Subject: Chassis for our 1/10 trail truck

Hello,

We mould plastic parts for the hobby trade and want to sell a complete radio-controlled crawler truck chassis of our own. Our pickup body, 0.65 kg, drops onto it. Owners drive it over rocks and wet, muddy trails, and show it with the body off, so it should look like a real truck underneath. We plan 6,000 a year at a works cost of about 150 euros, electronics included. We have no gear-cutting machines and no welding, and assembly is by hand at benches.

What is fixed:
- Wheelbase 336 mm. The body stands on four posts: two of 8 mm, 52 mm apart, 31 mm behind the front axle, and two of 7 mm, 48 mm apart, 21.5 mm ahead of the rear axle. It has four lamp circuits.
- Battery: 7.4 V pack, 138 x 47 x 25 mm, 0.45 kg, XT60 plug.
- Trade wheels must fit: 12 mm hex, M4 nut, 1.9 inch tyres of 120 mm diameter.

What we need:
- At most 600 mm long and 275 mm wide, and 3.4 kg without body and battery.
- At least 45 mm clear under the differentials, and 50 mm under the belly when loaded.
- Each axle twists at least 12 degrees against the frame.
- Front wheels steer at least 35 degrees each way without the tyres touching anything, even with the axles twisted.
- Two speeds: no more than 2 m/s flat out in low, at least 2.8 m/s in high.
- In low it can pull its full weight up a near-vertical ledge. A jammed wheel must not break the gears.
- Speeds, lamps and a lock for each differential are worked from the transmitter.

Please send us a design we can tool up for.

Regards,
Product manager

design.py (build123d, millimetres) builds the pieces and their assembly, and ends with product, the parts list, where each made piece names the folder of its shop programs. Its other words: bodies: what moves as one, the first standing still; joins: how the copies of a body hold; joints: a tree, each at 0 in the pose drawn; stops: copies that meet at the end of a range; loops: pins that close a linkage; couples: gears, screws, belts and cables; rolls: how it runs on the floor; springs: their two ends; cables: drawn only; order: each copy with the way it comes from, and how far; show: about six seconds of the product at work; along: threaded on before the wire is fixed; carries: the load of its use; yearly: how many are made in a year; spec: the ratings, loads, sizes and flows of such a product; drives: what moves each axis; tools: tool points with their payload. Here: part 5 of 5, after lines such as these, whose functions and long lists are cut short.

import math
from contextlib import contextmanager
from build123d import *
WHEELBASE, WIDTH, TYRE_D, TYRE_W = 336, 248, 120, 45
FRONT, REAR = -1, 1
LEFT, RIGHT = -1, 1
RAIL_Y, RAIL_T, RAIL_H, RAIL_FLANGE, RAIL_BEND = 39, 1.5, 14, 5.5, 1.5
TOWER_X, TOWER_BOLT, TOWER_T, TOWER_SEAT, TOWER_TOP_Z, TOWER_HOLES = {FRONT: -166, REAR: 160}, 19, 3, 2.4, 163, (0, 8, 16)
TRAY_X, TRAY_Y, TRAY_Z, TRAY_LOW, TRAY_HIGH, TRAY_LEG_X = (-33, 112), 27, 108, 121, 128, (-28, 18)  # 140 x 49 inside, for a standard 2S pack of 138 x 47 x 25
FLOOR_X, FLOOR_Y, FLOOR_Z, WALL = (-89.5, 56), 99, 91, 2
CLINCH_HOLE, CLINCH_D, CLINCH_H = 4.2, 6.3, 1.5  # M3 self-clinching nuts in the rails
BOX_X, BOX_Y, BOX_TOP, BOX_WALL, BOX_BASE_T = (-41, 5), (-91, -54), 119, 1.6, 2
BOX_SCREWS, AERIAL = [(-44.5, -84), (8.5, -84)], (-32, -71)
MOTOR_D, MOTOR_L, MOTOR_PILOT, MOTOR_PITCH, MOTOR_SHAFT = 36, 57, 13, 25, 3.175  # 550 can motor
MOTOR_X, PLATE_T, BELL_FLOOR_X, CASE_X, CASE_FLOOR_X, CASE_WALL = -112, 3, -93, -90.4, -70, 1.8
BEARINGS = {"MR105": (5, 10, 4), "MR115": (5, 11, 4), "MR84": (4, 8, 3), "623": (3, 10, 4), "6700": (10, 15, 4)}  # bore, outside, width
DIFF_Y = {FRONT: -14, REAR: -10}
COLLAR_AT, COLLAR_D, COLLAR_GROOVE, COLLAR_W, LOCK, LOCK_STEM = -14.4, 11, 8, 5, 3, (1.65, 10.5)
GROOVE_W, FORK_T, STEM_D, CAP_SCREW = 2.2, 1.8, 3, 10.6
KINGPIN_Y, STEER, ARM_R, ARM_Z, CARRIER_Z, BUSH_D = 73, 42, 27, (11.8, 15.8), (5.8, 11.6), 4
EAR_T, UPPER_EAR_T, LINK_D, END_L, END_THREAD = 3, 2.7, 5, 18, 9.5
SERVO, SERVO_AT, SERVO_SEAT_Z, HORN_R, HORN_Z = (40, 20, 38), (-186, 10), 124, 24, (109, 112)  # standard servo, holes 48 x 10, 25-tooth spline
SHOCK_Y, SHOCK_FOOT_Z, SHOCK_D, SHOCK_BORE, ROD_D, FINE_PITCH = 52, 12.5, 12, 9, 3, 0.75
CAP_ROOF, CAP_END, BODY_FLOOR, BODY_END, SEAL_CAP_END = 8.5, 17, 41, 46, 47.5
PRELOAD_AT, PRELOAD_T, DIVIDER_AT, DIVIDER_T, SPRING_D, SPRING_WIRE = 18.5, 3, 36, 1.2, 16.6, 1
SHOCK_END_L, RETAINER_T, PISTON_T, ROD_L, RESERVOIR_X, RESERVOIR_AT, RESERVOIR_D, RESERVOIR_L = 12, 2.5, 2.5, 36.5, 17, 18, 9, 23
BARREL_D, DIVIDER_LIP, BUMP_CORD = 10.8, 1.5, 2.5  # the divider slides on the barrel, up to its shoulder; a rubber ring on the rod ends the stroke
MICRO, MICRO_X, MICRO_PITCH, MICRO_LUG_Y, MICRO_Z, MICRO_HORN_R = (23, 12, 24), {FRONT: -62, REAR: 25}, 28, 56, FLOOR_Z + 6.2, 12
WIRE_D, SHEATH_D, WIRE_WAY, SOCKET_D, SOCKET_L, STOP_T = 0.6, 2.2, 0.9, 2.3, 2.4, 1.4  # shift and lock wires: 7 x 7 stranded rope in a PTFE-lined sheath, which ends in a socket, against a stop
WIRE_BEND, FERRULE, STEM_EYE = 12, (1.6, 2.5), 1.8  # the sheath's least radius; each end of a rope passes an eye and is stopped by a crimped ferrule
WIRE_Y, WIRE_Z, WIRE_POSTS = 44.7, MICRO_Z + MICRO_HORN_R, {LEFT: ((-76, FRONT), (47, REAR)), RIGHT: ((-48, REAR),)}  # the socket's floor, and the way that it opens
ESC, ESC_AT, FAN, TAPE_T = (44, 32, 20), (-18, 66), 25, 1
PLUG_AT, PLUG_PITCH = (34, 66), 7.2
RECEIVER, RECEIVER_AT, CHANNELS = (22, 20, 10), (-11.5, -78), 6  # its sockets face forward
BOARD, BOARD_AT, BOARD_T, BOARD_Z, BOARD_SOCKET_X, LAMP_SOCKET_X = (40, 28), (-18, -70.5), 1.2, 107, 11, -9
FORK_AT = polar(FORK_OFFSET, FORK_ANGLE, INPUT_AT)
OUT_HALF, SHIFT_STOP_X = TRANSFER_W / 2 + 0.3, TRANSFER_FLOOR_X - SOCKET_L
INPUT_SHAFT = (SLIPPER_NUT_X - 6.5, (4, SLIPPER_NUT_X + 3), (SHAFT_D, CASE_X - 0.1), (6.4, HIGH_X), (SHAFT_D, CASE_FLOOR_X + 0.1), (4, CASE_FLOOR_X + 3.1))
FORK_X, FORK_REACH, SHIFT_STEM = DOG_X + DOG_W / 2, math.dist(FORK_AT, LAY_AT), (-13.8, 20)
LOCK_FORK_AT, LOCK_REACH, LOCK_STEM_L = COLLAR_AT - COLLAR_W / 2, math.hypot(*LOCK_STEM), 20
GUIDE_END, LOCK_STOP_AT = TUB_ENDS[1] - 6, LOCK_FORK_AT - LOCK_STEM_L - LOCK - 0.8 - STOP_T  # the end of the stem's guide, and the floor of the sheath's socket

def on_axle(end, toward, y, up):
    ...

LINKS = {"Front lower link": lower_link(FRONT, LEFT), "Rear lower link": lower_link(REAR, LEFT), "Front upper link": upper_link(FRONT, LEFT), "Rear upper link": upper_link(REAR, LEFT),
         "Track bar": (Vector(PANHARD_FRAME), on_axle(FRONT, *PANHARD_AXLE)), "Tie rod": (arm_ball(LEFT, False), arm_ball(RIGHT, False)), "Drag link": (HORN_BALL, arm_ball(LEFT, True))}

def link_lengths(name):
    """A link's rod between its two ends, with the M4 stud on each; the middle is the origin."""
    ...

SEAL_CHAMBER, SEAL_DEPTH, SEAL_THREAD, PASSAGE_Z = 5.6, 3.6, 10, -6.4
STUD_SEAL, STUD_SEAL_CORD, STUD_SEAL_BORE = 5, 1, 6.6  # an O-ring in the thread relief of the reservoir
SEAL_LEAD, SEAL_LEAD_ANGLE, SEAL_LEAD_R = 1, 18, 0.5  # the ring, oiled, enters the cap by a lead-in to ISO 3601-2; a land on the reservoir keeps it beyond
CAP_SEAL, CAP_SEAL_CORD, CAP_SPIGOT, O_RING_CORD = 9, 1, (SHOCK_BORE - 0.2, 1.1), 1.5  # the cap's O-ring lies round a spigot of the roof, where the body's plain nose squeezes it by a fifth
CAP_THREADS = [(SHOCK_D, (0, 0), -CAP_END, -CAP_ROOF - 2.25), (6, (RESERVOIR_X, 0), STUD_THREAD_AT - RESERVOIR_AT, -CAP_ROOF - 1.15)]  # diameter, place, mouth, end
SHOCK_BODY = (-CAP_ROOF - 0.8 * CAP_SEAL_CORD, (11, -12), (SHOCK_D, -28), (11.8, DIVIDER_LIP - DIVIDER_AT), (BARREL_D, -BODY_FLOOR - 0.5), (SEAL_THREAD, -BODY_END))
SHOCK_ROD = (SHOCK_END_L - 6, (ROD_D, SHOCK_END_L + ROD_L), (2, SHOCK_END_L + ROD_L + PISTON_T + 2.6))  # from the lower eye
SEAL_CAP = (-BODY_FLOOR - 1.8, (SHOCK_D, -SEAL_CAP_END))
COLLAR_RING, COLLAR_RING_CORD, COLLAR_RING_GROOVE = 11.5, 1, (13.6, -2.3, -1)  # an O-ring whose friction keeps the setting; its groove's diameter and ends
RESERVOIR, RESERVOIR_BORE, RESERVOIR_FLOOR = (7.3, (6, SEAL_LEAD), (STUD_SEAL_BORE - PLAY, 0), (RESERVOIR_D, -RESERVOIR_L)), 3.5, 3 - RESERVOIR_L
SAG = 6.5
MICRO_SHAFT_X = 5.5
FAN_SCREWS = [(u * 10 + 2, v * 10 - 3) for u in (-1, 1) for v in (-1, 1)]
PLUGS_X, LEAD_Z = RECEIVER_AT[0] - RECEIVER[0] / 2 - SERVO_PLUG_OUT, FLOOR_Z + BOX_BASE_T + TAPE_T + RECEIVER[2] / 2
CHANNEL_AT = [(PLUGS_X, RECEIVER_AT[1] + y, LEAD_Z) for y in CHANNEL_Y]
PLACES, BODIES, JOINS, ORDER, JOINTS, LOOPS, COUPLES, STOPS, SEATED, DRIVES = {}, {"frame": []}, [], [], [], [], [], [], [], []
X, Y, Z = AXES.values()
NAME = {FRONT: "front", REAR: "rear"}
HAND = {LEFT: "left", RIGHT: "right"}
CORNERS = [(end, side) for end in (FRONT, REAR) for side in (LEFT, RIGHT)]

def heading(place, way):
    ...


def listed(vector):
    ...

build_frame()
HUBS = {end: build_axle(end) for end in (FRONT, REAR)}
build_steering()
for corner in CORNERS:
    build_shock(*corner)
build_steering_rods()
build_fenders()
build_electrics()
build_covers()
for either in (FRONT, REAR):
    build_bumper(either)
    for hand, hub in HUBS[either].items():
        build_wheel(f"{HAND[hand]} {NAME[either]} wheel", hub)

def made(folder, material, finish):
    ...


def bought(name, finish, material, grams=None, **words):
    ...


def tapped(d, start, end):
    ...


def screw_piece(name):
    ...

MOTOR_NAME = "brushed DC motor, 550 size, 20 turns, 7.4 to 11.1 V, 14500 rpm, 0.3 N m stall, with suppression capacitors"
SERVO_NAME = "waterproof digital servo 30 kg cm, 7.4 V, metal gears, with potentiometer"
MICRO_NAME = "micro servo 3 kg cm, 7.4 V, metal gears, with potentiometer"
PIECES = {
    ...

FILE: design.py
    "Right rear half shaft": made("right_rear_half_shaft", "alloy steel 42CrMo4", "steel"),
    "Portal shaft": made("portal_shaft", "alloy steel 42CrMo4", "steel"),
    "Stub axle": made("stub_axle", "alloy steel 42CrMo4", "steel"),
    "Shift fork": made("shift_fork", "acetal (POM)", "white plastic"),
    "Lock fork": made("lock_fork", "acetal (POM)", "white plastic"),
    "Yoke": made("yoke", "case-hardening steel 16MnCr5", "blackened steel"),
    "Dog ring": made("dog_ring", "case-hardening steel 16MnCr5", "steel"),
    "Lock collar": made("lock_collar", "case-hardening steel 16MnCr5", "steel"),
    "Front driveshaft sleeve": made("front_sleeve", "aluminium 6061-T6", "#1c1c1e anodised aluminium"),
    "Rear driveshaft sleeve": made("rear_sleeve", "aluminium 6061-T6", "#1c1c1e anodised aluminium"),
    "Front axle housing": made("front_axle_housing", "PA6-GF30", "#1e1f21 plastic"),
    "Rear axle housing": made("rear_axle_housing", "PA6-GF30", "#1e1f21 plastic"),
    "Differential cover": made("diff_cover", "ABS", "chrome"),
    "Bearing cap": made("bearing_cap", "PA6-GF30", "#1e1f21 plastic"),
    "Differential pinion": made("diff_pinion", "case-hardening steel 16MnCr5", "steel"),
    "Ring gear": made("ring_gear", "case-hardening steel 16MnCr5", "steel"),
    "Differential cup": made("diff_cup", "case-hardening steel 16MnCr5", "steel"),
    "Side gear": made("side_gear", "case-hardening steel 16MnCr5", "steel"),
    "Spider gear": made("spider", "case-hardening steel 16MnCr5", "steel"),
    "Knuckle carrier": made("knuckle_carrier", "PA6-GF30", "#1e1f21 plastic"),
    "Left knuckle": made("left_knuckle", "PA6-GF30", "#1e1f21 plastic"),
    "Right knuckle": made("right_knuckle", "PA6-GF30", "#1e1f21 plastic"),
    "Rear portal case": made("rear_portal_case", "PA6-GF30", "#1e1f21 plastic"),
    "Portal cover": made("portal_cover", "PA6-GF30", "#1e1f21 plastic"),
    "Kingpin bush": made("kingpin_bush", "brass C360", "brass"),
    "Front lower link": made("front_lower_link", "stainless steel 303", "polished stainless steel"),
    "Rear lower link": made("rear_lower_link", "stainless steel 303", "polished stainless steel"),
    "Front upper link": made("front_upper_link", "stainless steel 303", "polished stainless steel"),
    "Rear upper link": made("rear_upper_link", "stainless steel 303", "polished stainless steel"),
    "Track bar": made("track_bar", "stainless steel 303", "polished stainless steel"),
    "Tie rod": made("tie_rod", "stainless steel 303", "polished stainless steel"),
    "Drag link": made("drag_link", "stainless steel 303", "polished stainless steel"),
    "Rod end": made("rod_end", "PA6", "#1e1f21 plastic"),
    "Shock end": made("shock_end", "PA6", "#1e1f21 plastic"),
    "Ball": made("ball", "stainless steel 303", "stainless steel"),
    "Link spacer": made("link_spacer", "aluminium 6061-T6", "aluminium"),
    "Shock cap": made("shock_cap", "PA6", "#1e1f21 plastic"),
    "Shock body": made("shock_body", "aluminium 6061-T6", "#a8121a anodised aluminium"),
    "Seal cap": made("seal_cap", "aluminium 6061-T6", "#a8121a anodised aluminium"),
    "Preload collar": made("preload_collar", "aluminium 6061-T6", "aluminium"),
    "Reservoir": made("reservoir", "aluminium 6061-T6", "#1c1c1e anodised aluminium"),
    "Shock rod": made("shock_rod", "stainless steel 303", "polished stainless steel"),
    "Piston": made("piston", "acetal (POM)", "white plastic"),
    "Spring retainer": made("spring_retainer", "acetal (POM)", "#8e1016 plastic"),
    "Spring divider": made("spring_divider", "acetal (POM)", "#8e1016 plastic"),
    "Tender spring": made("tender_spring", "spring steel", "#b3141c paint"),
    "Main spring": made("main_spring", "spring steel", "#b3141c paint"),
    "Slipper spring": made("slipper_spring", "spring steel", "steel"),
    "Shift spring": made("shift_spring", "spring steel", "steel"),
    "Lock spring": made("lock_spring", "spring steel", "steel"),
    **{name: screw_piece(name) for name in PLACES if name.startswith(("Screw M", "Bolt M"))},
    **{f"Bearing {kind} {ring} ring": bought("ball bearing {} {}x{}x{}, sealed".format(kind, *sizes), "steel", "bearing steel") for kind, sizes in BEARINGS.items() for ring in ("outer", "inner")},
    **{f"Knurled pin 2x{length}": bought(f"hardened pin 2 m6 x {length}, knurled at one end", "steel", "bearing steel") for length in (4, 10, 18)},
    "Dowel 2x10": bought("hardened pin ISO 8734 2 m6 x 10", "steel", "bearing steel"),
    # Set screws, the pistons' nuts and all bolts that go into tapped metal are fitted with medium thread lock.
    "Set screw": {"bought": "ISO4026 M3x3", "finish": "blackened steel"},
    "Nut M2": {"bought": "ISO4032 M2"},
    "Bleed screw M2x6": {**screw_piece("Screw M2x6"), "bought": "thread-forming sealing screw M2x6, with an NBR ring captive under its head"},
    "Clinch nut": bought("self-clinching nut M3, knurled, for 1.5 mm sheet", "zinc steel", "steel", threads=[tapped(3, (0, 0, 0.1 - RAIL_T), (0, 0, CLINCH_H))]),
    "Locknut M3": {"bought": "ISO10511 M3"},
    "Locknut M4": {"bought": "ISO10511 M4"},
    "Washer M4": {"bought": "ISO7089 M4"},
    "Rod seal": {"bought": f"ORING {ROD_D}x{O_RING_CORD}"},
    "Friction ring": {"bought": f"ORING {COLLAR_RING}x{COLLAR_RING_CORD}"},
    "Reservoir seal": {"bought": f"ORING {STUD_SEAL}x{STUD_SEAL_CORD}"},
    "Cap seal": {"bought": f"ORING {CAP_SEAL}x{CAP_SEAL_CORD}"},
    "Bump ring": {"bought": f"ORING {ROD_D}x{BUMP_CORD}"},
    "Motor": bought(MOTOR_NAME, "zinc steel", "steel", 215, threads=[tapped(3, (side * MOTOR_PITCH / 2, 0, 0), (side * MOTOR_PITCH / 2, 0, -6)) for side in (-1, 1)]),
    "Motor rotor": bought(MOTOR_NAME, "steel", "steel"),
    "Steering servo": bought(SERVO_NAME, "black plastic", "PA6-GF30", 66),
    "Steering servo output": bought(SERVO_NAME, "steel", "steel", threads=[tapped(3, (0, 0, 0), (0, 0, -6))]),
    "Steering horn": bought("servo horn, 25-tooth spline, 24 mm", "#1c1c1e anodised aluminium", "aluminium", threads=[tapped(3, (HORN_R, 0, 2), (HORN_R, 0, -3))]),
    "Micro servo": bought(MICRO_NAME, "black plastic", "ABS", 13),
    "Micro servo output": bought(MICRO_NAME, "brass", "brass", threads=[tapped(2, (0, 0, 0), (0, 0, -6))]),
    "Micro horn": bought("micro servo saver, splined, 12 mm arm, gives at 0.12 N m", "black plastic", "PA6"),
    "Speed controller": bought("brushed speed controller 80 A, 7.4 to 11.1 V, 7.4 V 4 A servo supply, with switch, heat sink and low-voltage cut-off", "black plastic", "aluminium", 62,
                               threads=[tapped(2, (*p, ESC[2] + 7), (*p, ESC[2] + 1)) for p in FAN_SCREWS]),
    "Controller fan": bought("fan 25 x 25 mm, 7.4 V 0.8 W", "black plastic", "PBT", 6),
    "Controller tape": bought("double-sided foam tape 1 mm", "grey foam", "foam"),
    "Receiver": bought("2.4 GHz receiver, 6 channels, 4.8 to 8.4 V, with failsafe", "black plastic", "ABS", 8),
    "Servo plug": bought("three-pin servo plug, 2.54 mm, keyed", "black plastic", "PA6"),
    "Receiver tape": bought("double-sided foam tape 1 mm", "grey foam", "foam"),
    "Lead seal": bought("closed-cell foam block, slit for flat leads", "black foam", "foam"),
    "Battery plug": bought("XT60 battery plug, 60 A", "black plastic", "PA6", 4),
    "Aerial": bought("2.4 GHz aerial in a 1.5 mm silicone sleeve", "light grey rubber", "silicone", flexible=True),
    "Battery strap": bought("hook-and-loop strap 20 x 200 mm", "#2b2c2e fabric", "fabric", 3),
}
PIECES["Input shaft"]["threads"] = [{"male": True, "d": 4, "pitch": 0.7, "from": [0, 0, INPUT_SHAFT[0]], "to": [0, 0, INPUT_SHAFT[1][1]]}]


def planned(piece, male, d, pitch, start, end, centre=(0, 0)):
    PIECES[piece].setdefault("threads", []).append({"male": male, "d": d, "pitch": pitch, "from": [*centre, start], "to": [*centre, end]})


for link_name in LINKS:
    for direction in (-1, 1):
        planned(link_name, True, 4, 0.7, direction * link_lengths(link_name)[2][1], direction * link_lengths(link_name)[3][1])
planned("Rod end", False, 4, 0.7, END_L, END_L - END_THREAD)
planned("Shock end", False, 3, 0.5, SHOCK_END_L, SHOCK_ROD[0])
planned("Shock rod", True, 3, 0.5, SHOCK_ROD[0], SHOCK_END_L)
planned("Shock body", True, SHOCK_D, FINE_PITCH, SHOCK_BODY[1][1], SHOCK_BODY[2][1])
planned("Shock body", True, SEAL_THREAD, FINE_PITCH, -BODY_END, SHOCK_BODY[-2][1])
for thread_d, thread_at, *thread_ends in CAP_THREADS:
    planned("Shock cap", False, thread_d, FINE_PITCH, *thread_ends, thread_at)
planned("Reservoir", True, 6, FINE_PITCH, RESERVOIR[0], SEAL_LEAD)
planned("Seal cap", False, SEAL_THREAD, FINE_PITCH, SEAL_CAP[0], -BODY_END)
planned("Preload collar", False, SHOCK_D, FINE_PITCH, 0, -PRELOAD_T - 1.5)


ESC_FRONT, ESC_BACK, ESC_SIDE = ESC_AT[0] - ESC[0] / 2, ESC_AT[0] + ESC[0] / 2, ESC_AT[1] - ESC[1] / 2
RECEIVER_TOP, LANE_Y, CROSSING_Z, TERMINAL_X = LEAD_Z + RECEIVER[2] / 2, -64, 104, MOTOR_X - MOTOR_L - 3
CORE_D, CORES, LEAD_BEND = 1, ("brown", "red", "orange"), 3.2  # minus, plus and signal
BOARD_PLUG = (BOARD_AT[0] + BOARD_SOCKET_X, BOARD_AT[1] - BOARD[1] / 2 + 1.5, BOARD_Z + BOARD_T + 1)


def hanging(leaves, arrives, *points):
    """A run through points, as (point, direction) pairs, from the directions in which it leaves and arrives."""
    spots = [Vector(p) for p in points]
    return list(zip(spots, [leaves, *[(b - a).normalized() + (c - b).normalized() for a, b, c in zip(spots, spots[1:], spots[2:])], arrives]))


def swept(radius, *corners):
    """A run of straights that meet in arcs of that radius; a fourth number gives a corner its own."""
    spots, radii = [Vector(*tuple(p)[:3]) for p in corners], [(*p, radius)[3] for p in corners]
    ways = [(b - a).normalized() for a, b in zip(spots, spots[1:])]
    run = [(spots[0], ways[0])]
    for here, r, before, after in zip(spots[1:], radii[1:], ways, ways[1:]):
        reach = r * math.tan(math.radians(before.get_angle(after)) / 2)
        arc = Edge.make_tangent_arc(here - before * reach, before, here + after * reach)
        run += [(arc @ t, arc % t) for t in (0, 0.5, 1)]
    return [*run, (spots[-1], ways[-1])]


def cable(d, finish, run, bodies=None):
    return {"d": d, "finish": finish, "through": [[body, listed(p), listed(way.normalized())] for body, (p, way) in zip(bodies or ["frame"] * len(run), run)]}


def lead(run, spread=Z, colours=CORES):
    """A flat lead, whose cores lie side by side along spread."""
    return [cable(CORE_D, f"{colour} rubber", [(p + spread * CORE_D * (k - (len(colours) - 1) / 2), way) for p, way in run]) for k, colour in enumerate(colours)]


def turn_into(channel):
    """The corners of a lead that runs forward beside the receiver and turns back into one of its inner channels."""
    wider = 1.1 * CORE_D * (CHANNELS - 1 - channel)
    x, r = PLUGS_X - 0.5 - LEAD_BEND - wider, LEAD_BEND + wider
    return (x, LANE_Y + wider, LEAD_Z, r), (x, CHANNEL_AT[channel][1], LEAD_Z, r), CHANNEL_AT[channel]


def across_frame(x, channel):
    """The corners of a lead that crosses under the tray and enters the box by its side."""
    turn = turn_into(channel)
    return (x, -RAIL_Y - 3, CROSSING_Z), (x, BOX_Y[1] + 2, LEAD_Z), (x, turn[0][1], LEAD_Z), *turn


def bowden(name, side, post, horn_x, corners, eye, body="frame"):
    """A rope from a servo saver to the eye in its fork's stem, its two ferrules, and its sheath between two sockets. The servo's end points set the travel."""
    y, horn, fork_body = side * WIRE_Y, f"{name} servo", f"{name} fork"
    run = swept(WIRE_BEND, (post[0], y, WIRE_Z), *corners)
    bodies, arrives = ["frame"] * (len(run) - 7) + [body] * 7, run[-1][1]  # its last two bends ride on that body
    start, out, up = Vector(horn_x + MICRO_SHAFT_X, y, WIRE_Z), Y * side, heading(eye, X)
    return [cable(SHEATH_D, "black rubber", run, bodies),
            cable(WIRE_D, "stainless steel", [(start, run[0][1]), *run, (eye.position - arrives * STEM_EYE, arrives)], [horn, *bodies, fork_body]),
            *[cable(FERRULE[0], "brass", [(p, way), (p + way * FERRULE[1], way)], [owner] * 2) for p, way, owner in ((start + out * 2.1, out, horn), (eye.position + up * STEM_D / 2, up, fork_body))]]


def lock_wire(end, *corners):
    stop = on_axle(end, LOCK_STEM[0], DIFF_Y[end] - LOCK_STOP_AT, LOCK_STEM[1])
    bend = stop + Y * (SOCKET_L + WIRE_BEND)
    eye = PLACES["Lock fork"][end > 0] * Pos(0, 0, STEM_EYE - LOCK_STEM_L)
    return bowden(f"{NAME[end]} lock", LEFT, WIRE_POSTS[LEFT][end > 0], MICRO_X[end], [*corners, bend + Vector(-end * 20, 0, 9), bend, stop], eye, f"{NAME[end]} axle")


# Supply: a 2S pack (7.4 V, 5 Ah, not supplied and on the XT60 plug, 60 A, through two 14 AWG leads and the controller's switch.
# Motor rail: the controller's bridge, 80 A, through two 14 AWG leads; the motor draws 10 A at its rating and 60 A stalled.
# Servo rail: the controller's regulator, 7.4 V 4 A, through its control lead to the receiver, and from there through three-core leads to
#   the steering servo (channel 2 of 6, 2.5 A), the shift servo (4), the lock servos (3 and 6, 0.4 A each) and the light board (1, 0.2 A).
# The light board has a resettable fuse; the pack has none, as is usual, and the controller's cut-off guards it against deep discharge.
# The fan has a socket on the controller. Each servo reads its own potentiometer; the receiver's failsafe stops the motor.
# The lamps and their harness belong to the body; it plugs into the board's second socket and leaves by the front seal
CABLES = [
    *[cable(3.2, f"{colour} rubber", hanging(X, X, (ESC_BACK, PLUG_AT[1] + way * PLUG_PITCH / 2, 106), (PLUG_AT[0], PLUG_AT[1] + way * PLUG_PITCH / 2, FLOOR_Z + 4))) for colour, way in (("red", -1), ("black", 1))],
    cable(3.2, "red rubber", hanging(-X, -Y, (ESC_FRONT, 58, 106), (-62, 55.5, 106), (-79, 48, 108), (-92, 37, 114), (-112, 31, 122), (-135, 25, 126), (-160, 24.4, 129), (TERMINAL_X + 3, 21, 129), (TERMINAL_X, 13.3, 129))),
    cable(3.2, "black rubber", hanging(-X, -Z, (ESC_FRONT, 63, 106), (-62, 60.5, 106), (-79, 53, 109), (-92, 39, 118), (-108, 29.5, 126), (-122, 22.5, 128.5), (-136, 20.7, 135), (-152, 20.5, 140), (-164.5, 17.8, 142.3), (-171.6, 10.5, 144),
                                       (TERMINAL_X - 0.5, 0, 143.6), (TERMINAL_X - 0.3, -10, 139.5), (TERMINAL_X, -13, 131))),
    *[cable(CORE_D, f"{colour} rubber", swept(LEAD_BEND, (BOARD_PLUG[0] + k - 1, *BOARD_PLUG[1:]), (BOARD_PLUG[0] + k - 1, -86.3 - k, BOARD_PLUG[2]), (PLUGS_X - 3.6 - k, -86.3 - k, 106.5),
                                              (PLUGS_X - 3.6 - k, CHANNEL_AT[0][1], LEAD_Z + 1 - k), (*CHANNEL_AT[0][:2], LEAD_Z + 1 - k))) for k, colour in enumerate(CORES)],
    *lead(hanging(X, X, (SERVO_AT[0] + SERVO[1] / 2, -16, 149), (-152, -19.5, 143), (-126, -22.5, 131), (-111, -31, 117), (-99, -36, 107), (-91, -41.5, 104), (-85.5, -52, 101.5), (-80.5, -62, 103), (-72, -70, 106), (-61, -76.5, 105.5),
                  (-50, -77.5, 100.5), (BOX_X[0], -78, LEAD_Z), (-33, -81.7, LEAD_Z), CHANNEL_AT[1])),
    *lead(hanging(X, X, (MICRO_X[FRONT] + MICRO[0] / 2, -70, LEAD_Z), (BOX_X[0], -75, LEAD_Z), (-34, -78.6, LEAD_Z), CHANNEL_AT[2])),
    *lead(swept(LEAD_BEND, (MICRO_X[FRONT] + MICRO[0] / 2, 68, 100), (-43, 68, 100), (-43, 48.6, 101), (-36, 47, 102), (-14, 46, CROSSING_Z), *across_frame(-14, 3))),
    *lead(swept(LEAD_BEND, (-8, ESC_SIDE, CROSSING_Z), *across_frame(-8, 4))),
    *lead(swept(LEAD_BEND, (MICRO_X[REAR] - MICRO[0] / 2, -70, LEAD_Z), (11, -70, LEAD_Z), (BOX_X[1] + 1, -65.5, LEAD_Z), (-6, LANE_Y, LEAD_Z), *turn_into(5))),
    *lead(hanging(-X, -Z, (ESC_AT[0] + 2 - FAN / 2, 69, 125), (-34, 70.5, 124), (-36.5, 74, 119)), Y, ("black", "red")),
    cable(0.8, "black rubber", swept(2.5, (-3, -86.5, RECEIVER_TOP), (-3, -86.5, 111.8), (*AERIAL, 111.8), (*AERIAL, BOX_TOP - 4.4))),
    *lock_wire(FRONT, (-83, -WIRE_Y, WIRE_Z), (-120, -19, 108)),
    *lock_wire(REAR, (58.5, -WIRE_Y, WIRE_Z), (64, -26, CROSSING_Z), (80, 24, CROSSING_Z)),
    *bowden("shift", RIGHT, WIRE_POSTS[RIGHT][0], MICRO_X[FRONT], [(-31, WIRE_Y, WIRE_Z), (-38, *FORK_AT), (SHIFT_STOP_X, *FORK_AT)], PLACES["Shift fork"][0] * Pos(0, 0, SHIFT_STEM[1] - STEM_EYE)),
]


def scene(seconds, motor, steer=0, strokes=(0, 0, 0, 0), **servos):
    shocks = {f"{HAND[side]} {NAME[end]} shock": stroke for (end, side), stroke in zip(CORNERS, strokes)}
    return {"move": {"motor": motor, "left knuckle": steer, **shocks, **servos}, "seconds": seconds, "steady": True}


product = {
    "name": "RC crawler truck chassis",
    "yearly": 6000,
    "pieces": PIECES,
    "bodies": BODIES,
    "joins": JOINS,
    "joints": JOINTS,
    "stops": STOPS,
    "loops": LOOPS,
    "couples": COUPLES,
    "springs": SEATED,
    "drives": DRIVES,
    "rolls": {"along": [-1, 0, 0], "driven_by": "left rear wheel",
              "wheels": [[f"{HAND[side]} {NAME[end]} wheel", f"Tyre-{k + 1}"] for k, (end, side) in enumerate(CORNERS) if end == REAR]},
    "carries": [{"on": ["Battery tray-1"], "newtons": 4.5}, {"on": ["Front brace-1", "Rear brace-1"], "newtons": 6.5}],  # battery and body
    "tools": [{"on": "Battery tray-1", "at": [sum(TRAY_X) / 2, 0, TRAY_HIGH], "payload_kg": 0.45},
              *[{"on": f"{NAME[end].title()} brace-1", "at": [TOWER_X[end] - end * TOWER_HOLES[-1], 0, TOWER_TOP_Z], "payload_kg": 0.325} for end in (FRONT, REAR)]],
    "cables": CABLES,
    "order": ORDER,
    "show": [scene(1, 4000), scene(0.8, 8000, STEER, [SAG] * 4), scene(1.2, 14000, -STEER, [SAG] * 4), scene(0.6, 17000, 0, [SAG] * 4), scene(0.8, 19000, 25, (12, 4, 4, 12)), scene(0.9, 20000, -25, (4, 12, 12, 4)),
             scene(0.8, 20000, **{j["name"]: j["range"][1] for j in JOINTS if j["name"].endswith(("lock servo", "shift servo"))})],
    "spec": {"grams": 3030, "size": [545, WIDTH, None], "volts": 7.4},
}
